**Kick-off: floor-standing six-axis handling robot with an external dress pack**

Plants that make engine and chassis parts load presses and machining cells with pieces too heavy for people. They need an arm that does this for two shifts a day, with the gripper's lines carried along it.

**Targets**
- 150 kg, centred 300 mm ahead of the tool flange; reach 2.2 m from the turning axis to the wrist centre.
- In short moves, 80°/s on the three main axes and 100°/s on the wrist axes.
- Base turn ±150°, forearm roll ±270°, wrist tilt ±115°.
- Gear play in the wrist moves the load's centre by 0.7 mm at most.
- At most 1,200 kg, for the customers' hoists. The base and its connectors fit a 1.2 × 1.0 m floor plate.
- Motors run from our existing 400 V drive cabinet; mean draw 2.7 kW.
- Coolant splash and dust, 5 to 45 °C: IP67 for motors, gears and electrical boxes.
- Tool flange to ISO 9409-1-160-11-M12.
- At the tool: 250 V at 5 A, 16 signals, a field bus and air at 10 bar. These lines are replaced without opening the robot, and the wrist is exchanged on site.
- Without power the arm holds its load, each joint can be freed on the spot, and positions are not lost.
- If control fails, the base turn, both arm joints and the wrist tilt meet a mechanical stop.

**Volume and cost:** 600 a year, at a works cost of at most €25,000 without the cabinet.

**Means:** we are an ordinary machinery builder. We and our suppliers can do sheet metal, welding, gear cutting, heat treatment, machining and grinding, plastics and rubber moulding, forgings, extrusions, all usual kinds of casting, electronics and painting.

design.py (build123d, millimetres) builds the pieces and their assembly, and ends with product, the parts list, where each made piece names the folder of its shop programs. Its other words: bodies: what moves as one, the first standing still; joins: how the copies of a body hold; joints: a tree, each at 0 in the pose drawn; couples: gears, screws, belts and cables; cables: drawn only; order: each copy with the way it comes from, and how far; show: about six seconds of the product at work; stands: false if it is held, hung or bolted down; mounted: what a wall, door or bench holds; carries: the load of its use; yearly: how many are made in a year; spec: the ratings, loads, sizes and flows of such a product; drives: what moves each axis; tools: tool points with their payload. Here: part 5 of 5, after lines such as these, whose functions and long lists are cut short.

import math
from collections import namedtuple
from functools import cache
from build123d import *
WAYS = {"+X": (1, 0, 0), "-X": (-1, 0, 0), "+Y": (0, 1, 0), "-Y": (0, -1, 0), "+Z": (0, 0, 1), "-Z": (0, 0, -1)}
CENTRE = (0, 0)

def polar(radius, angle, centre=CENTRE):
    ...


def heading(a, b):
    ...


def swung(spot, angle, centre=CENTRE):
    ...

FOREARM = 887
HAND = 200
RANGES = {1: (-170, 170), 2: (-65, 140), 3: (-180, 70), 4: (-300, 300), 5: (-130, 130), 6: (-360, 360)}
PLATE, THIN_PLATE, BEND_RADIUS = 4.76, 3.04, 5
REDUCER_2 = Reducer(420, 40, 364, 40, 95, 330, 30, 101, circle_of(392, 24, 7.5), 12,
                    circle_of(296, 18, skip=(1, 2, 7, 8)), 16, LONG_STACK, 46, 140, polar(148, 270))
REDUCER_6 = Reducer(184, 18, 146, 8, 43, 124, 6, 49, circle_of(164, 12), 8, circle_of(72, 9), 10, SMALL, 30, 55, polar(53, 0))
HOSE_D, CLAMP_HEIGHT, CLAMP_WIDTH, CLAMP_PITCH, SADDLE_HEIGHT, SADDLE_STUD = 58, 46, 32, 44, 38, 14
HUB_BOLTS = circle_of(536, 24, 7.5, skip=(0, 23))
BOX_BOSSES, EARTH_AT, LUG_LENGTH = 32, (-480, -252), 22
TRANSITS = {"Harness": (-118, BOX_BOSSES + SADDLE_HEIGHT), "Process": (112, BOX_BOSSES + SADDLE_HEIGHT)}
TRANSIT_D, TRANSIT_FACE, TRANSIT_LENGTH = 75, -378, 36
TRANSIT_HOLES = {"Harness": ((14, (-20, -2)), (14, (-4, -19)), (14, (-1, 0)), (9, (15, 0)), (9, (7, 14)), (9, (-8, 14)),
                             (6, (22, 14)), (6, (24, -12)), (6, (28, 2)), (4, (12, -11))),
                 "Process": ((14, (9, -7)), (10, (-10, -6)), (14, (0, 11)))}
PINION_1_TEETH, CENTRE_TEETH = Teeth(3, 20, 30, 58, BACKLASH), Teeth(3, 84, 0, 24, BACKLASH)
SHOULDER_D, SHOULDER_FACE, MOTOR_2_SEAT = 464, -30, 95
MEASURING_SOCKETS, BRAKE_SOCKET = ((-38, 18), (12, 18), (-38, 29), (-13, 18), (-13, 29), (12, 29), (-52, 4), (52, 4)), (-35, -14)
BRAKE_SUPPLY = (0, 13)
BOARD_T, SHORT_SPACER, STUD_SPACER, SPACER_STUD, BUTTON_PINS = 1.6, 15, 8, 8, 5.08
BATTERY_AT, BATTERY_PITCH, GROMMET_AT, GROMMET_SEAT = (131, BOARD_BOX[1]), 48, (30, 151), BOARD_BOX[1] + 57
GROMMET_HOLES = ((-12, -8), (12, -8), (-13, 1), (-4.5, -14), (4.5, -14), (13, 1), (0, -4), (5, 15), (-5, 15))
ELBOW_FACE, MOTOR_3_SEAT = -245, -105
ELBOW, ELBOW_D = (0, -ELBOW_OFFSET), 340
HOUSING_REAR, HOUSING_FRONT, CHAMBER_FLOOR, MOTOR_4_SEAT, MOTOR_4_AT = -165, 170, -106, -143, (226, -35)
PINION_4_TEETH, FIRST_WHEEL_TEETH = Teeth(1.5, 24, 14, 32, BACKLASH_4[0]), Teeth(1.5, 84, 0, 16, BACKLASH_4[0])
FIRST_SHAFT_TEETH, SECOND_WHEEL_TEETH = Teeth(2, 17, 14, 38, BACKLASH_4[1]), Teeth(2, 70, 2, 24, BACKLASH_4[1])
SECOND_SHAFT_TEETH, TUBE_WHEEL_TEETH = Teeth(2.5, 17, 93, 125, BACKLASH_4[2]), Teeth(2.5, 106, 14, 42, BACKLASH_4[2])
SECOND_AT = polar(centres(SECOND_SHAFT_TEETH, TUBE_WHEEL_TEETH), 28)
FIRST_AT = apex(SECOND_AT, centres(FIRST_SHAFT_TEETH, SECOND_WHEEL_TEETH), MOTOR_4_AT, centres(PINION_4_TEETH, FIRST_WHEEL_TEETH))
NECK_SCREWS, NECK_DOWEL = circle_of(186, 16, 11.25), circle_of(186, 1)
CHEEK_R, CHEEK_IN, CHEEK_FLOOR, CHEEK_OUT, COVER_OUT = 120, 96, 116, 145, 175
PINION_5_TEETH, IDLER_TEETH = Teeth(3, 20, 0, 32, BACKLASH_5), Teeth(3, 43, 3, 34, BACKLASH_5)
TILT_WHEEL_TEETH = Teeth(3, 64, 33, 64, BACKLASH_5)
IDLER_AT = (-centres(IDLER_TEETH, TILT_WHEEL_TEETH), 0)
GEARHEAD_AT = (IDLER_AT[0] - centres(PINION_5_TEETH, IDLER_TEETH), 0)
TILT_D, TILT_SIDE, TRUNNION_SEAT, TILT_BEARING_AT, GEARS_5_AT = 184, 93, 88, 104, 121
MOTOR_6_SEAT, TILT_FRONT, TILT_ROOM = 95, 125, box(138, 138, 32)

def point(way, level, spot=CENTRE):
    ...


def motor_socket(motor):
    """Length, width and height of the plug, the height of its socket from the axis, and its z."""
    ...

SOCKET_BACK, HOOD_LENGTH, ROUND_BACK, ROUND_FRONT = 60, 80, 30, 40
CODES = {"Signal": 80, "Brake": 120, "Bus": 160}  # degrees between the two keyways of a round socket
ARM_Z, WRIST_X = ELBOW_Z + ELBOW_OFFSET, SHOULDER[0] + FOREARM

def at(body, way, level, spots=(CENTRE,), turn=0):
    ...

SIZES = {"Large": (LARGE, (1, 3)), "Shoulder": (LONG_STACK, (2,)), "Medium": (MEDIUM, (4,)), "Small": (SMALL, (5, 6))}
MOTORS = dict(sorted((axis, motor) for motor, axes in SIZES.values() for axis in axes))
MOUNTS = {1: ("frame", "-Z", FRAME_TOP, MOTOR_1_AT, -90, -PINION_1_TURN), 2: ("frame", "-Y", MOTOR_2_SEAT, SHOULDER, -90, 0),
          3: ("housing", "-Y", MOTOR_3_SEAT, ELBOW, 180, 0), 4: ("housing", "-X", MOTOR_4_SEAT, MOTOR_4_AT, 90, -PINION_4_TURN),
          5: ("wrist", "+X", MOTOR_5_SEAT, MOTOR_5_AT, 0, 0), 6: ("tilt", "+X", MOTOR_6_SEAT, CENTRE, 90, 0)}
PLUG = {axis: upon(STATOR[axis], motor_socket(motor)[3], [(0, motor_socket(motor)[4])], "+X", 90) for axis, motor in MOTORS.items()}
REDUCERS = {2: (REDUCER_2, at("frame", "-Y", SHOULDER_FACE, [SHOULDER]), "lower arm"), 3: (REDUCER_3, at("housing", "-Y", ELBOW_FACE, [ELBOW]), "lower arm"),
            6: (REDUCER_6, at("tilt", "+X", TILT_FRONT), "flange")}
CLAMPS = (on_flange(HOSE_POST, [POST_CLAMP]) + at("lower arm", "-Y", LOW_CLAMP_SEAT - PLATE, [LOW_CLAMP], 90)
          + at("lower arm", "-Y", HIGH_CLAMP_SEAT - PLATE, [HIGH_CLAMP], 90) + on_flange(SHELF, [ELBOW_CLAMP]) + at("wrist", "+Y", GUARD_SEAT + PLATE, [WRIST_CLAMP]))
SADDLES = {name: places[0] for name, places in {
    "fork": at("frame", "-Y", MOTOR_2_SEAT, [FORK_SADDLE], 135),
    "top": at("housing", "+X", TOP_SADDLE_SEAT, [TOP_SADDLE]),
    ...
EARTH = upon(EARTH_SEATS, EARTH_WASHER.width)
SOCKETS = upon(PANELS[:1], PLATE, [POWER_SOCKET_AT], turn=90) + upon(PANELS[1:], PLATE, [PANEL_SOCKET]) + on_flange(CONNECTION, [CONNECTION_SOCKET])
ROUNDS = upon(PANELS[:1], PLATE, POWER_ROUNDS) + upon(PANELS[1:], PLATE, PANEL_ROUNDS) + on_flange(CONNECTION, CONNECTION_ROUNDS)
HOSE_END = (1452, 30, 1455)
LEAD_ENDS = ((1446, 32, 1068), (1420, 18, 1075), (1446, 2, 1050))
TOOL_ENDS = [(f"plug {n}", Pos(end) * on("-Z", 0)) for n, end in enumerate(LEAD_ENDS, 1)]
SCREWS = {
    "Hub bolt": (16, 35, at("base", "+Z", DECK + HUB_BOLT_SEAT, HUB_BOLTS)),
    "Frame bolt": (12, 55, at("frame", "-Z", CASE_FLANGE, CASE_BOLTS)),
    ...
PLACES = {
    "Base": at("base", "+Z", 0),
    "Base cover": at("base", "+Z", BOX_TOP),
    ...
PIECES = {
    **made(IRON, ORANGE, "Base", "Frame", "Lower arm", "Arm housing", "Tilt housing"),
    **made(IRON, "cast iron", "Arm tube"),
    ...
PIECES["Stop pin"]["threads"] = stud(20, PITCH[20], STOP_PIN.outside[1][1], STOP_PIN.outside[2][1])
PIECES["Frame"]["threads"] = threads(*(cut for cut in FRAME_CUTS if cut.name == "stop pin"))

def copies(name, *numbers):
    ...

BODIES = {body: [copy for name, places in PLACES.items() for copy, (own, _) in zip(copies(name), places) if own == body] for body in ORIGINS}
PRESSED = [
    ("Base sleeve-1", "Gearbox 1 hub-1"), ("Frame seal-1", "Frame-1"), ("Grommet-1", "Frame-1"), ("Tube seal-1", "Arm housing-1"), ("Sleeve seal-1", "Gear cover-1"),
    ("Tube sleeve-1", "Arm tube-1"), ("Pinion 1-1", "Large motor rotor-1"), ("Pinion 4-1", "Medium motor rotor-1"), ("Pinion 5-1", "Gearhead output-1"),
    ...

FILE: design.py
# ---------------------------------------------------------------- order of assembly
def put(names, way=None, travel=0):
    names = [names] if isinstance(names, str) else names
    step = {"put": [copy for name in names for copy in (copies(name) if name in PLACES else [name])]}
    return {**step, "from": WAYS.get(way, way), "travel": travel} if way else step


def fit(name, *numbers, travel=30):
    """Copies that go in along their own axes: a step for each direction."""
    steps = {}
    for copy in copies(name, *numbers):
        way = PLACES[name][int(copy.rpartition("-")[2]) - 1][1].z_axis.direction
        steps.setdefault(tuple(round(v, 4) + 0 for v in way), []).append(copy)
    return [{"put": names, "from": way, "travel": SCREWS[name][1] + 5 if name in SCREWS else travel} for way, names in steps.items()]


def group(name, way, travel, *steps):
    return [{"group": name, "steps": list(steps)}, put("@" + name, way, travel)]


def bearing(name, n=1):
    return [f"Bearing {name} inner-{n}", f"Bearing {name} outer-{n}"]


def fours(n):
    return range(4 * n - 3, 4 * n + 1)


def motor_steps(axis, travel, *on_shaft):
    """A motor takes its O-ring, plug and pinion on the bench, is bolted on, and is closed by its cover."""
    size, axes = next((size, axes) for size, (_, axes) in SIZES.items() if axis in axes)
    n, frame, m, way = axes.index(axis) + 1, "Large" if axis < 4 else "Small", (axis - 1) % 3 + 1, MOUNTS[axis][1]
    unit = [f"{size} motor {part}-{n}" for part in ("case", "stator", "rotor", "brake", "resolver", "seal")] + copies(f"{size} motor bearing", 2 * n - 1, 2 * n)
    return [*group(f"motor {axis}", {"+": "-", "-": "+"}[way[0]] + way[1], travel, put(unit), put(f"{frame} motor O-ring-{m}", way, 80),
                   *fit(f"{frame} motor plug", m), *(put(copy, way, 100) for copy in on_shaft)),
            *fit(f"{frame} motor bolt", *fours(m)), *fit(f"{frame} motor gasket", m), *fit(f"{frame} motor cover", m), *fit("Motor cover screw", *fours(axis))]


def gearbox_steps(axis, way, back):
    return [*group(f"gearbox {axis}", way, 120, put([f"Gearbox {axis} case", f"Gearbox {axis} carrier"]), put(f"Gearbox {axis} O-ring", back, 50),
                   *fit("Dowel", 4 + list(REDUCERS).index(axis))), *fit(f"Gearbox {axis} bolt")]


def clamp_steps(n, bracket, way, *numbers, also=()):
    return [*group(bracket.lower(), way, 60, put(bracket), *fit("Hose clamp", n), *fit("Clamp screw", 2 * n - 1, 2 * n), *also), *fit("Bracket screw", *numbers)]


def earth_steps(n, travel):
    return [*fit("Earth washer", n, travel=travel), *fit("Earth lug", n, travel=travel), *fit("Earth screw", n)]


def saddle_steps(*names, travel=30):
    return fit("Cable saddle", *(1 + list(SADDLES).index(name) for name in names), travel=travel)


def key_steps(name):
    return [{"put": [copy], "from": tuple(place.x_axis.direction), "travel": 20} for copy, (_, place) in zip(copies(name), PLACES[name])]


ORDER = [
    put("Base"),
    *group("frame", "+Z", 200,
           put(["Gearbox 1 hub", "Gearbox 1 case", "Gearbox 1 input"]), put("Base sleeve", "-Z", 270), put("Gearbox 1 O-ring", "+Z", 100),
           put("Centre gear", "+Z", 100), *fit("Centre gear screw"),
           *group("frame with pin", "+Z", 220, put("Frame"), put("Stop pin", "-Z", 40)), *fit("Frame bolt"), put("Frame seal", "+Z", 30)),
    *({"put": [copy for copy, (_, y) in zip(copies("Hub bolt"), HUB_BOLTS) if y * side > 0], "path": [(0, 0, 45), (0, side * 250, 0)]} for side in (-1, 1)),
    put("Stop block", "+Z", 50), *fit("Stop block screw"),
    *motor_steps(1, 120, "Pinion 1-1", "Pinion washer-1", "Pinion screw-1"),
    *gearbox_steps(2, "-Y", "+Y"), *motor_steps(2, 180, "Gearbox 2 input-1", "Input gear screw-1"),
    *saddle_steps("frame"), put("Lower arm", "-Y", 100), *fit("Shoulder bolt"), *fit("Access cap"), *fit("Damper"),
    *saddle_steps("hub"), *saddle_steps("arm", travel=120), *earth_steps(2, 120),
    *group("arm housing", "+Y", 100,
           put("Arm housing"), put(bearing("32924"), "-X", 100), put(bearing("32926"), "+X", 110), *fit("Cover dowel"),
           *group("tube", "+X", 430, put("Arm tube"), put("Tube sleeve", "-X", 60), *fit("Dowel", 1), put("Dowel-2", "+X", 30)),
           put("Lock nut", "-X", 150), put("Tube seal", "+X", 70),
           put("Bearing NJ205 outer", "-X", 100), put("Tube wheel", "-X", 150), *fit("Tube wheel screw"), *gearbox_steps(3, "-Y", "+Y")),
    *fit("Elbow bolt"), *motor_steps(3, 480, "Gearbox 3 input-1", "Input gear screw-2"),
    *motor_steps(4, 100, "Pinion 4-1", "Pinion 4 washer-1", "Pinion 4 screw-1"),
    *group("wrist", "+X", 60,
           put("Wrist housing"), {"put": ["Cable saddle-11"], "path": [(0, 0, 20), (0, 22, 0), (-170, 0, 0)]}, *fit("Wrist damper"), *fit("Tilt seal", travel=60),
           *fit("Bearing LL217849 outer", travel=60),
           *group("tilt housing", "+X", 250,
                  put("Tilt housing"), *gearbox_steps(6, "+X", "-X"), *motor_steps(6, 240, "Gearbox 6 input-1", "Input gear 6 screw-1"),
                  put("Tool disc", "+X", 30), *fit("Tool disc screw")),
           *fit("Dowel", 3, travel=80), *group("tilt wheel", "-Y", 80, put("Tilt wheel"), put("Bearing LL217849 inner-1", "+Y", 40)),
           *fit("Tilt wheel screw"), *fit("End cap"), put("Trunnion shim", "+Y", 80),
           *group("trunnion", "+Y", 80, put("Trunnion"), put("Bearing LL217849 inner-2", "-Y", 40)), *fit("Trunnion screw"), put("Trunnion seal", "+Y", 40),
           *group("bush", "-Y", 60, put("Gearhead bush"), put("Bush O-ring", "+Y", 30)),
           *group("drive 5", "+Y", 320,
                  put(["Gearhead case", "Gearhead output", "Gearhead input"]), put("Gearhead O-ring", "-Y", 60), *motor_steps(5, 60)),
           *fit("Bonded washer 8", travel=50), *fit("Gearhead screw"), put("Pinion 5", "-Y", 50), put("Pinion washer-2", "-Y", 20), *fit("Pinion screw", 2),
           put("Idler pin", "-Y", 60), *group("idler", "-Y", 70, put("Idler"), put(bearing("3208"), "-Y", 50), put("Idler circlip", "-Y", 20)), *fit("Idler washer"),
           *fit("Idler screw", travel=95), *fit("Bush screw", travel=50),
           *fit("Wrist gasket"), put("Wrist gear cover", "-Y", 40), put("Wrist cable cover", "+Y", 40), *fit("Wrist cover screw")),
    *({"put": [copy for copy, (_, z) in zip(copies(name), NECK_SCREWS) if z * side > 0], "path": [(55, 0, 0), (0, 0, side * 200)]}
      for name in ("Neck washer", "Neck screw") for side in (-1, 1)),
    *group("countershafts", "-X", 100,  # each is pressed together on the bench; their wheels overlap, so they go in as a pair, in mesh
           put("Second shaft"), *key_steps("Second key"), put("Second wheel", "-X", 60), put("Second ring", "-X", 30),
           put(bearing("6005"), "-X", 30), put("Bearing NJ205 inner", "+X", 30),
           *group("first shaft", point("X", 0, polar(1, heading(SECOND_AT, FIRST_AT))), 60,
                  put("First shaft"), *key_steps("First key"), put("First wheel", "+X", 50), put("First ring", "+X", 30),
                  put(bearing("6004", 2), "+X", 30), put(bearing("6004", 1), "-X", 30))),
    *group("gear cover", "-X", 100, put("Gear cover"), put(["Wave spring 6004", "Wave spring 6005"], "+X", 80)),
    *fit("Gear cover screw"), put("Sleeve seal", "-X", 30), *fit("Oil plug"), *saddle_steps("cover"),
    put([f"{name} transit" for name in TRANSITS], "-X", 45), *fit("Panel gasket"),
    *fit("Power panel"), *fit("Connector panel"), *fit("Panel screw"), *fit("Power socket", travel=70), *fit("Process socket", 1, travel=70),
    *(step for name in CODES for step in fit(f"{name} socket", 1, travel=40)), *fit("Air coupling", 1, travel=40), *fit("Socket nut", 1, 2, 3, 4),
    *saddle_steps("box", travel=190), *earth_steps(1, 170),
    *fit("Base gasket"), *fit("Cover ring"), put("Base cover", "+Z", 30), *fit("Base cover screw"),
    *fit("Grommet"), *fit("Battery", travel=80), *fit("Battery screw"),
    *fit("Stud spacer", 1, 2, 3, 4, travel=80), *fit("Measuring board", travel=80), *fit("Board screw", 3, 4, 5, 6), put("Board gasket", "+Y", 30),
    *group("boards", "+Y", 70,
           put("Board cover"), *fit("Button O-ring"), *fit("Brake button"), *fit("Button nut"), *fit("Short spacer"), *fit("Bonded washer 3"),
           *fit("Stud spacer", 5, 6), *fit("Button guard"), *fit("Spacer screw"), *fit("Brake board", travel=40), *fit("Board screw", 1, 2)),
    *fit("Board cover screw"),
    put("Hose post", "+Y", 20), *fit("Bracket screw", 1, 2), *fit("Hose clamp", 1), *fit("Clamp screw", 1, 2),
    put("Fork bracket", "+Y", 40), *fit("Bracket screw", 3, 4),
    *clamp_steps(2, "Low clamp plate", "-Y", 5, 6, 7), *clamp_steps(3, "High clamp plate", "-Y", 8, 9), *clamp_steps(4, "Elbow bracket", "-Y", 10, 11),
    put("Connection plate", "+Y", 40), *fit("Bracket screw", 12, 13), *saddle_steps("fork", "top", travel=20), *saddle_steps("elbow", travel=260),
    *fit("Saddle nut", 1, 3),
    *clamp_steps(5, "Wrist guard", "+Y", 14, 15, 16, 17, also=[*saddle_steps("guard"), *fit("Saddle nut", 2)]),
    *fit("Process socket", 2, travel=70), *fit("Socket screw", *range(1, 13)), *fit("Rear hood", travel=70), *fit("Socket screw", *fours(4)), *fit("Process plug"),
    *fit("Bus socket", 2, travel=40), *fit("Air coupling", 2, travel=40), *fit("Socket nut", 5, 6), *saddle_steps("lines"), *fit("Saddle nut", 4),
    put("Hose collar", "-Z", 40), *fit("Tool plug"), *fit("Air nipple")]


# ---------------------------------------------------------------- cables: a station is a body, a point and a direction
UP, DOWN, AHEAD, BACK, LEFT, RIGHT = (WAYS[way] for way in ("+Z", "-Z", "+X", "-X", "+Y", "-Y"))


def station(copy, spot, way):
    body, place = copy
    origin = (place * Pos(spot)).position
    return body, tuple(origin), tuple((place * Pos(Vector(spot) + Vector(way))).position - origin)


def lane(route, offset, side=LEFT):
    """The stations of one cable of a bundle, which follows the route without twisting."""
    stations, side, last = [], Vector(side), Vector(route[0][2]).normalized()
    side = (side - last * side.dot(last)).normalized()
    for body, spot, way in route:
        way = Vector(way).normalized()
        side, last = side - (last + way) * (side.dot(way) / (1 + last.dot(way))), way
        stations.append((body, tuple(Vector(spot) + side * offset[0] + way.cross(side) * offset[1]), tuple(way)))
    return stations


def cable(d, finish, *stations):
    return {"d": d, "finish": finish, "through": [[body, [round(v, 1) for v in spot], [round(v, 3) for v in Vector(way).normalized()]] for body, spot, way in stations]}


def through_clamp(n, way, reach=0):
    return station(CLAMPS[n], (reach * way, 0, CLAMP_HEIGHT), (way, 0, 0))


def into_plug(axis, way, offset):
    """A cable ends in the side of a motor's plug, running along the plug's own way."""
    length, width, height, *_ = motor_socket(MOTORS[axis])
    return station(PLUG[axis][0], (-way[0] * length / 2 + way[1] * offset, -way[1] * width / 2 + way[0] * offset, height / 2), way)


def through_grommet(k):
    return [("frame", (*swung(GROMMET_HOLES[k], 0, GROMMET_AT), GROMMET_SEAT + rise), UP) for rise in (-16, 8)]


def from_board(k):
    return [station(PLACES["Measuring board"][0], (*MEASURING_SOCKETS[k], BOARD_T), (0, -1, 1)), *through_grommet(k)]


def backwards(stations):
    return [(body, spot, tuple(-v for v in way)) for body, spot, way in stations[::-1]]


def through_saddle(name, offset=CENTRE, reach=0):
    return station(SADDLES[name], (reach, offset[0], SADDLE_HEIGHT + offset[1]), AHEAD)


def through_transit(k, name="Harness"):
    return [station(PLACES[f"{name} transit"][0], (*TRANSIT_HOLES[name][k][1], z), UP) for z in (0, TRANSIT_LENGTH)]


def up_axis_1(x, y, low):
    return [("base", (x - 90, y, low), AHEAD), ("base", (x, y, 150), UP), ("frame", (x, y, 410), UP)]


UP_FRAME = [*up_axis_1(18, -18, 60), ("frame", (4, -86, 488), (-0.42, -0.9, 0.1))]
# 610 mm roll under the shoulder between the saddles on frame and hub, and take all of axis 2's swing; from there on the harness lies still in the arm
UP_ARM = [("frame", (-32, -172, 474), (-0.1, -0.97, -0.22)), through_saddle("frame"), ("frame", (160, -239, 375), (0.5, 0, -0.87)),
          ("frame", (265, -239, 305), AHEAD), ("lower arm", (340, -239, 385), UP), ("lower arm", (285, -239, 488), (-0.7, 0, 0.7)), through_saddle("hub"),
          ("lower arm", (209, -235, 640), (1, 0, 1)), ("lower arm", (280, -235, 711), (1, 0, 1)), ("lower arm", (320, -238, 810), UP), through_saddle("arm")]
# 840 mm hang under the elbow, of which axis 3 draws 700; the two saddles at the ends of the tube fix the length that axis 4 twists
ROUND_ELBOW = [("lower arm", (320, -228, 1372), (0, 0.85, 0.5)), ("lower arm", (296, -144, 1374), (-0.4, 0.7, -0.6)), ("lower arm", (272, -108, 1250), (-0.05, 0.05, -1)),
               ("housing", (204, -110, 1155), (-1, -0.1, 0)), ("housing", (138, -124, 1250), (0, -0.1, 1)), ("housing", (142, -138, 1400), (0, -0.08, 1)), through_saddle("elbow")]
INTO_TUBE = [("housing", (70, -105, 1620), (-0.55, 0.35, 0.75)), through_saddle("cover"), ("housing", (20, -36, 1805), (0, 0.3, 1)),
             ("housing", (72, -17, ARM_Z), AHEAD), ("wrist", (470, -17, ARM_Z), AHEAD), through_saddle("wrist")]
TRUNK, TO_ARM, TO_ELBOW = UP_FRAME + UP_ARM + ROUND_ELBOW + INTO_TUBE, len(UP_FRAME + UP_ARM), len(UP_FRAME + UP_ARM + ROUND_ELBOW)
TO_MOTOR_3 = [("housing", (128, -85, 1625), (0.2, 0.85, 0.45))]
TO_MOTOR_4 = [("housing", (112, -70, 1598), (0, 1, 0.1)), ("housing", (150, 140, 1600), (0.35, 0.9, 0.25)), ("housing", (228, 222, 1700), (0.5, 0.15, 0.85))]
TO_MOTOR_5 = [("wrist", (690, 46, ARM_Z + 4), (1, 0.2, -0.1))]
TO_MOTOR_6 = [("wrist", (700, 56, ARM_Z + 40), (1, 0.4, 0)), ("wrist", (900, 90, ARM_Z + 20), (1, 0.3, -0.1)), ("wrist", (1090, 150, ARM_Z), (1, 0.1, 0)),
              ("wrist", (WRIST_X - 40, 156, ARM_Z), AHEAD), ("wrist", (WRIST_X, 116, ARM_Z - 4), RIGHT), ("tilt", (WRIST_X, 79, ARM_Z + 38), UP)]
POWER_LANES = {3: (0, 0), 4: (12, 0), 5: (6, 10.4), 6: (-6, 10.4)}
SIGNAL_LANES = {3: (3.4, -9.7), 4: (-3.2, -9.7), 5: (-8.5, -5.6), 6: (-10.3, 1)}
EARTH_LANE = (9.3, -7.6)


def branch(axis, side):
    """From the trunk to the plug of a motor: the power cable on side 1, the resolver's on side -1."""
    route, first, way, pitch = {3: (TO_MOTOR_3, UP, BACK, 8), 4: (TO_MOTOR_4, UP, BACK, 4.5), 5: (TO_MOTOR_5, UP, AHEAD, 4.5), 6: (TO_MOTOR_6, RIGHT, RIGHT, 4)}[axis]
    return [*lane(route, (side * pitch, 0), first), into_plug(axis, way, side * pitch - (9 if axis == 6 else 0))]


def from_power(k):
    return station(SOCKETS[0], (16 * (k % 2) - 8, 20 * (k // 2) - 24, -SOCKET_BACK), DOWN)


def from_round(n):
    return station(ROUNDS[n], (0, 0, -ROUND_BACK), DOWN)


# with these the board cover comes out far enough to unplug the brake board
SERVICE_LOOPS = ([("frame", (58, 156, 460), (1, -0.2, -0.3)), ("frame", (82, 150, 434), DOWN), ("frame", (58, 150, 410), BACK)],
                 [("frame", (-2, 160, 456), (-0.8, 0, -0.6)), ("frame", (-18, 158, 430), DOWN), ("frame", (8, 152, 409), (1, -0.1, 0.1))])
BLACK, GREY, AMBER, GREEN, HOSE = "black rubber", "#5a5d66 plastic", "#d97a16 plastic", "#9cc31c plastic", "#24252b plastic"
HARNESS = [
    cable(40, AMBER, *UP_ARM[1:], *ROUND_ELBOW),  # a polyurethane sleeve keeps the loom together and off the castings
    cable(14, BLACK, from_power(0), *through_transit(0), *up_axis_1(-4, 30, 84), ("frame", (-50, 62, 462), (-1, 0.2, 0.1)),
          ("frame", (-92, 62, 470), (-1, 0, 0.3)), into_plug(1, BACK, 8)),
    cable(14, BLACK, from_power(1), *through_transit(1), *up_axis_1(28, 18, 40), ("frame", (36, 85, 545), (0.1, 0.9, 0.4)),
          ("frame", (130, 235, 562), (0.8, 0.6, 0)), into_plug(2, RIGHT, -8)),
    *(cable(14 if axis == 3 else 9, BLACK, from_power(axis - 1), *through_transit(axis - 1), *lane(TRUNK, offset)[:TO_ELBOW if axis < 5 else None], *branch(axis, 1))
      for axis, offset in POWER_LANES.items()),
    cable(6, GREY, *from_board(0), ("frame", (-20, 125, 545), (-1, -0.3, 0)), ("frame", (-115, 85, 505), (-1, -0.5, 0)), into_plug(1, BACK, -10)),
    cable(6, GREY, *from_board(1), ("frame", (135, 255, 548), (0.8, 0.6, 0.1)), into_plug(2, RIGHT, 10)),
    *(cable(6, GREY, *from_board(axis - 1), ("frame", (7 * axis - 22, 85, 580), RIGHT),
            *lane(TRUNK, offset)[len(UP_FRAME):TO_ELBOW if axis < 5 else None], *branch(axis, -1))
      for axis, offset in SIGNAL_LANES.items()),
    cable(6, GREY, from_round(0), *through_transit(6), *up_axis_1(4, 10, 96), ("frame", (2, 85, 560), LEFT), *backwards(from_board(6))),
    cable(6, BLACK, station(SOCKETS[0], (0, -44, -SOCKET_BACK), DOWN), *through_transit(7), *up_axis_1(13, 36, 60), ("frame", (12, 110, 600), LEFT),
          *backwards(through_grommet(7)), *SERVICE_LOOPS[0], station(PLACES["Brake board"][0], (*BRAKE_SOCKET, BOARD_T), (-0.6, 0.3, -1))),
    cable(6, BLACK, from_round(1), *through_transit(8), *up_axis_1(-16, 36, 72), ("frame", (4, 110, 615), LEFT),
          *backwards(through_grommet(8)), *SERVICE_LOOPS[1], station(PLACES["Brake board"][0], (*BRAKE_SUPPLY, BOARD_T), (0.8, 0, -1))),
    cable(4, GREEN, station(SOCKETS[0], (-8, 46, -SOCKET_BACK), DOWN), station(EARTH[0], (LUG_LENGTH, 0, 3.2), BACK)),
    cable(4, GREEN, station(SOCKETS[0], (8, 46, -SOCKET_BACK), DOWN), *through_transit(9), *lane(TRUNK, EARTH_LANE)[:TO_ARM], station(EARTH[1], (LUG_LENGTH, 0, 3.2), BACK)),
    cable(3, BLACK, station(PLACES["Battery"][0], (-18, 0, 34), BACK), station(PLACES["Measuring board"][0], (*MEASURING_SOCKETS[7], BOARD_T), DOWN))]

LOWER_HOSE = [through_clamp(0, -1, -18), through_clamp(0, -1, 20), ("frame", (-345, -222, 470), (0.8, -0.6, 0)), ("frame", (-30, -345, 452), (1, -0.2, 0)),
              ("frame", (135, -372, 482), (0.9, -0.05, 0.45)), ("lower arm", (280, -376, 740), UP), through_clamp(1, 1, -20), through_clamp(1, 1, 20),
              through_clamp(2, 1, -20), through_clamp(2, 1, 70), ("lower arm", (345, -409, 1622), (0.72, 0.03, 0.69)), ("housing", (465, -372, 1790), (0.3, 0.3, 0.9)),
              through_clamp(3, 1, -20), through_clamp(3, 1, 18)]
UPPER_HOSE = [through_clamp(4, 1, -18), through_clamp(4, 1, 30), ("wrist", (1385, 268, 1876), AHEAD), ("wrist", (1520, 130, 1835), (-0.05, -0.85, -0.5)),
              ("wrist", (1462, 32, 1630), (-0.15, -0.05, -1)), ("collar", (*HOSE_END[:2], HOSE_END[2] + 16), DOWN), ("collar", (*HOSE_END[:2], HOSE_END[2] - 16), DOWN)]
STRAP = [("housing", (452, 154, z), DOWN) for z in (1888, 1868)]

LOWER_LINES = [("base", (-110, 10, 88), (1, -0.25, 0)), ("base", (-29, 0, 160), UP), ("frame", (-29, 0, 420), UP),
               ("frame", (-18, 36, 590), (0.05, 0.3, 0.95)), through_saddle("fork"), ("frame", (-135, 92, 668), (-0.8, 0.3, -0.5)),
               ("frame", (-230, 108, 545), (-0.65, 0, -0.75)), ("frame", (-360, 70, 462), (-0.8, -0.6, 0)), *LOWER_HOSE,
               through_saddle("top", (0, 3)), ("housing", (480, 38, 2012), (0, 1, -0.1)), *STRAP,
               ("housing", (478, 132, 1650), (0.2, -0.2, -1)), ("housing", (520, 50, 1520), (-0.3, -0.55, -0.75))]
# the saddle behind the sockets takes the weight of the loop and the twist of axis 4
UPPER_LINES = [through_saddle("lines"), ("housing", (-85, -42, 1735), (-0.2, 0.3, 0.9)),
               ("housing", (55, 19, ARM_Z), AHEAD), ("wrist", (570, 19, ARM_Z), AHEAD), ("wrist", (700, 82, ARM_Z - 22), (0.7, 0.7, 0)),
               ("wrist", (767, 170, ARM_Z), (0.6, 0.8, 0.15)), through_saddle("guard", (0, 3), -20), *UPPER_HOSE]
# power and signals, field bus, air
LINES = ((14, BLACK, (6, -5)), (10, BLACK, (-7, -4)), (14, AMBER, (0, 8)))
FRONTS = [station(SOCKETS[2], (0, 0, HOOD_LENGTH), DOWN), *(station(copy, (0, 0, ROUND_FRONT), DOWN) for copy in ROUNDS[4:])]
IN_BOX = [station(SOCKETS[1], (0, 0, -SOCKET_BACK), DOWN), from_round(2), from_round(3)]
BACKS = [[station(SOCKETS[2], (0, 0, -SOCKET_BACK - reach), DOWN) for reach in (0, 42)], [from_round(4)], [from_round(5)]]
DRESS_PACK = [
    cable(HOSE_D, HOSE, *LOWER_HOSE), cable(HOSE_D, HOSE, *UPPER_HOSE),
    cable(36, BLACK, *STRAP),  # a hook-and-loop strap round the bare lines
    cable(7, "#1c2050 plastic", ("frame", (-47, MOTOR_2_SEAT + PLATE / 2, 638), DOWN), ("frame", (-35, 92, 450), DOWN)),  # the tail of a tie on the fork bracket
    *(cable(d, finish, start, through_saddle("box", TRANSIT_HOLES["Process"][k][1]), *through_transit(k, "Process"), *lane(LOWER_LINES, offset), end)
      for k, ((d, finish, offset), start, end) in enumerate(zip(LINES, IN_BOX, FRONTS))),
    *(cable(d, finish, *start, *lane(UPPER_LINES, offset), station(plug, (0, 0, 0), UP)) for (d, finish, offset), start, plug in zip(LINES, BACKS, TOOL_ENDS))]


# ---------------------------------------------------------------- motion
def hinge(name, on_body, moves, way, level=0, spot=CENTRE, **more):
    return {"name": name, "type": "hinge", "on": on_body, "moves": moves, "at": tuple(at(moves, way, level, [spot])[0][1].position), "axis": WAYS[way], **more}


def spur(follows, drive, follower, driver, between):
    return {"follows": follows, "drive": drive, "ratio": -driver.count / follower.count, "between": between}


def geared(follows, drive, ratio, between):
    return {"follows": follows, "drive": drive, "ratio": ratio, "between": between, "unit": True}


def drive(axis, motor, n, rated, peak, speed):
    return {"joint": f"axis {axis}", "by": [f"{motor} motor stator-{n}", f"{motor} motor rotor-{n}"], "rated": rated, "peak": peak, "speed": speed, "brake": True}


def dangling(name, spot):
    return {"name": name, "type": "hinge", "on": "wrist", "moves": name, "at": spot, "axis": LEFT, "slack": True}


def pose(seconds, *angles):
    return {"move": {f"axis {axis}": angle for axis, angle in enumerate(angles, 1)}, "seconds": seconds}


product = {
    "name": "Six-axis handling robot, 150 kg, 2.2 m, with dress pack",
    "yearly": 600,
    "pieces": PIECES,
    "bodies": BODIES,
    "joins": [*([a, b, "press"] for a, b in PRESSED), *([button, "Brake board-1", "solder"] for button in copies("Brake button"))],
    "joints": [
        hinge("axis 1", "base", "frame", "+Z", 250, range=RANGES[1]),
        hinge("axis 2", "frame", "lower arm", "+Y", SHOULDER_FACE - REDUCER_2.flange_t, range=RANGES[2]),
        hinge("axis 3", "lower arm", "housing", "+Y", ELBOW_FACE, ELBOW, range=RANGES[3]),
        hinge("axis 4", "housing", "wrist", "+X", -FOREARM, range=RANGES[4]),
        hinge("axis 5", "wrist", "tilt", "+Y", range=RANGES[5]),
        hinge("axis 6", "tilt", "flange", "+X", TILT_FRONT + REDUCER_6.flange_t, range=RANGES[6]),
        hinge("centre gear", "frame", "centre gear", "+Z", 250),
        hinge("first shaft", "housing", "first shaft", "+X", HOUSING_REAR, FIRST_AT),
        hinge("second shaft", "housing", "second shaft", "+X", HOUSING_REAR, SECOND_AT),
        hinge("idler", "wrist", "idler", "+Y", -GEARS_5_AT - 14, IDLER_AT),
        hinge("gearhead shaft", "wrist", "gearhead shaft", "+Y", -CHEEK_IN, GEARHEAD_AT),
        *(hinge(f"rotor {axis}", body, f"rotor {axis}", "+" + way[1], seat, spot) for axis, (body, way, seat, spot, _, _) in MOUNTS.items()),
        # the collar and the plugs hang on their hose and leads until a tool takes them, and swing every way
        dangling("collar", HOSE_END), *(dangling(f"plug {n}", end) for n, end in enumerate(LEAD_ENDS, 1))],
    "couples": [
        geared("centre gear", "axis 1", -43, ["Gearbox 1 input-1", "Gearbox 1 hub-1"]),
        spur("rotor 1", "centre gear", PINION_1_TEETH, CENTRE_TEETH, ["Pinion 1-1", "Centre gear-1"]),
        geared("rotor 2", "axis 2", 261, ["Gearbox 2 input-1", "Gearbox 2 carrier-1"]),
        geared("rotor 3", "axis 3", -201, ["Gearbox 3 input-1", "Gearbox 3 carrier-1"]),
        spur("second shaft", "axis 4", SECOND_SHAFT_TEETH, TUBE_WHEEL_TEETH, ["Second shaft-1", "Tube wheel-1"]),
        spur("first shaft", "second shaft", FIRST_SHAFT_TEETH, SECOND_WHEEL_TEETH, ["First shaft-1", "Second wheel-1"]),
        spur("rotor 4", "first shaft", PINION_4_TEETH, FIRST_WHEEL_TEETH, ["Pinion 4-1", "First wheel-1"]),
        spur("idler", "axis 5", IDLER_TEETH, TILT_WHEEL_TEETH, ["Idler-1", "Tilt wheel-1"]),
        spur("gearhead shaft", "idler", PINION_5_TEETH, IDLER_TEETH, ["Pinion 5-1", "Idler-1"]),
        geared("rotor 5", "gearhead shaft", 60, ["Gearhead input-1", "Gearhead output-1"]),
        geared("rotor 6", "axis 6", 93, ["Gearbox 6 input-1", "Gearbox 6 carrier-1"])],
    # Motor torque x ratio x efficiency (0.85 through a cycloidal reducer, 0.9 and more through spur stages).
    # Rated torque holds up to each motor's rated speed. The top speeds are short-time duty, at 2550 to 3915 rpm of the motors.
    # The 42 Nm brake of motor 2 holds 10900 Nm.
    # The drives' current limits keep the peaks of axes 4 and 5 to what their teeth and bearings bear.
    "drives": [drive(1, "Large", 1, 3600, 11000, 100), drive(2, "Shoulder", 1, 7900, 15000, 90), drive(3, "Large", 2, 4100, 9500, 90),
               drive(4, "Medium", 1, 800, 1800, 170), drive(5, "Small", 1, 920, 1600, 120), drive(6, "Small", 2, 450, 1250, 190)],
    # With the payload's centre 300 mm beyond the flange and the arm stretched level, axis 2 holds about 7600 Nm and axis 5 760 Nm.
    "tools": [{"on": "Tool disc-1", "at": [WRIST_X + HAND, 0, ARM_Z], "payload_kg": 150}],
    # Rails, all from the cabinet, whose two stop channels open the drives' contactors and drop the brakes:
    #   six three-phase drive outputs, 400 V, at the power socket: 36 A peak to motors 1 to 3 (14 mm cables, 4 mm2), 15 A to motors 4 to 6 (9 mm, 1.5 mm2);
    #   24 V, 5 A, fused in the cabinet, from the second round socket to the brake board: one core for its buttons, one switched by the brake contactor;
    #     its six outputs run back in a cable of their own, and are spliced behind the power socket to a pair in each motor's cable;
    #     without power, a 24 V battery with a 5 A fuse takes the cabinet's place at the second round socket, and feeds only the buttons' core;
    #   earth, from the power socket to screws of its own in the base and the lower arm, and by a core of each motor's cable to that motor and its link;
    #   24 V, 0.3 A and the serial link, from the first round socket to the measuring board; without it, a 3.6 V battery
    #     lets the board pulse and read the resolvers, and so go on counting their turns.
    # Each resolver and thermal switch reaches the measuring board by a grey 6 mm cable.
    # The dress pack takes 250 V 5 A with 16 signals, a field bus and 10 bar air to the tool, and parts at the connection plate.
    "cables": HARNESS + DRESS_PACK,
    # The cones of the tilt bearings are pressed onto tilt wheel and trunnion on the bench, so no press force passes through their rollers.
    # Pinions are drawn onto the shafts of motors and gearhead by a stud in the shaft's end thread, so the units' bearings take no force.
    "order": ORDER,
    "show": [pose(1.5, -45, 35, 10, 0, 45, 0), pose(1, -45, 5, -5, 0, 85, 90), pose(2, 50, 20, -25, 90, -50, -90), pose(1.5, 0, 0, 0, 0, 0, 0)],
    "stands": False,
    "mounted": ["Base-1"],
    "carries": [{"on": ["Tool disc-1"], "newtons": 1470}],
    "spec": {"grams": 915000, "volts": 400, "watts": 2700, "ip": 67, "mates": [["Tool disc-1", "PCD 160"]]}}
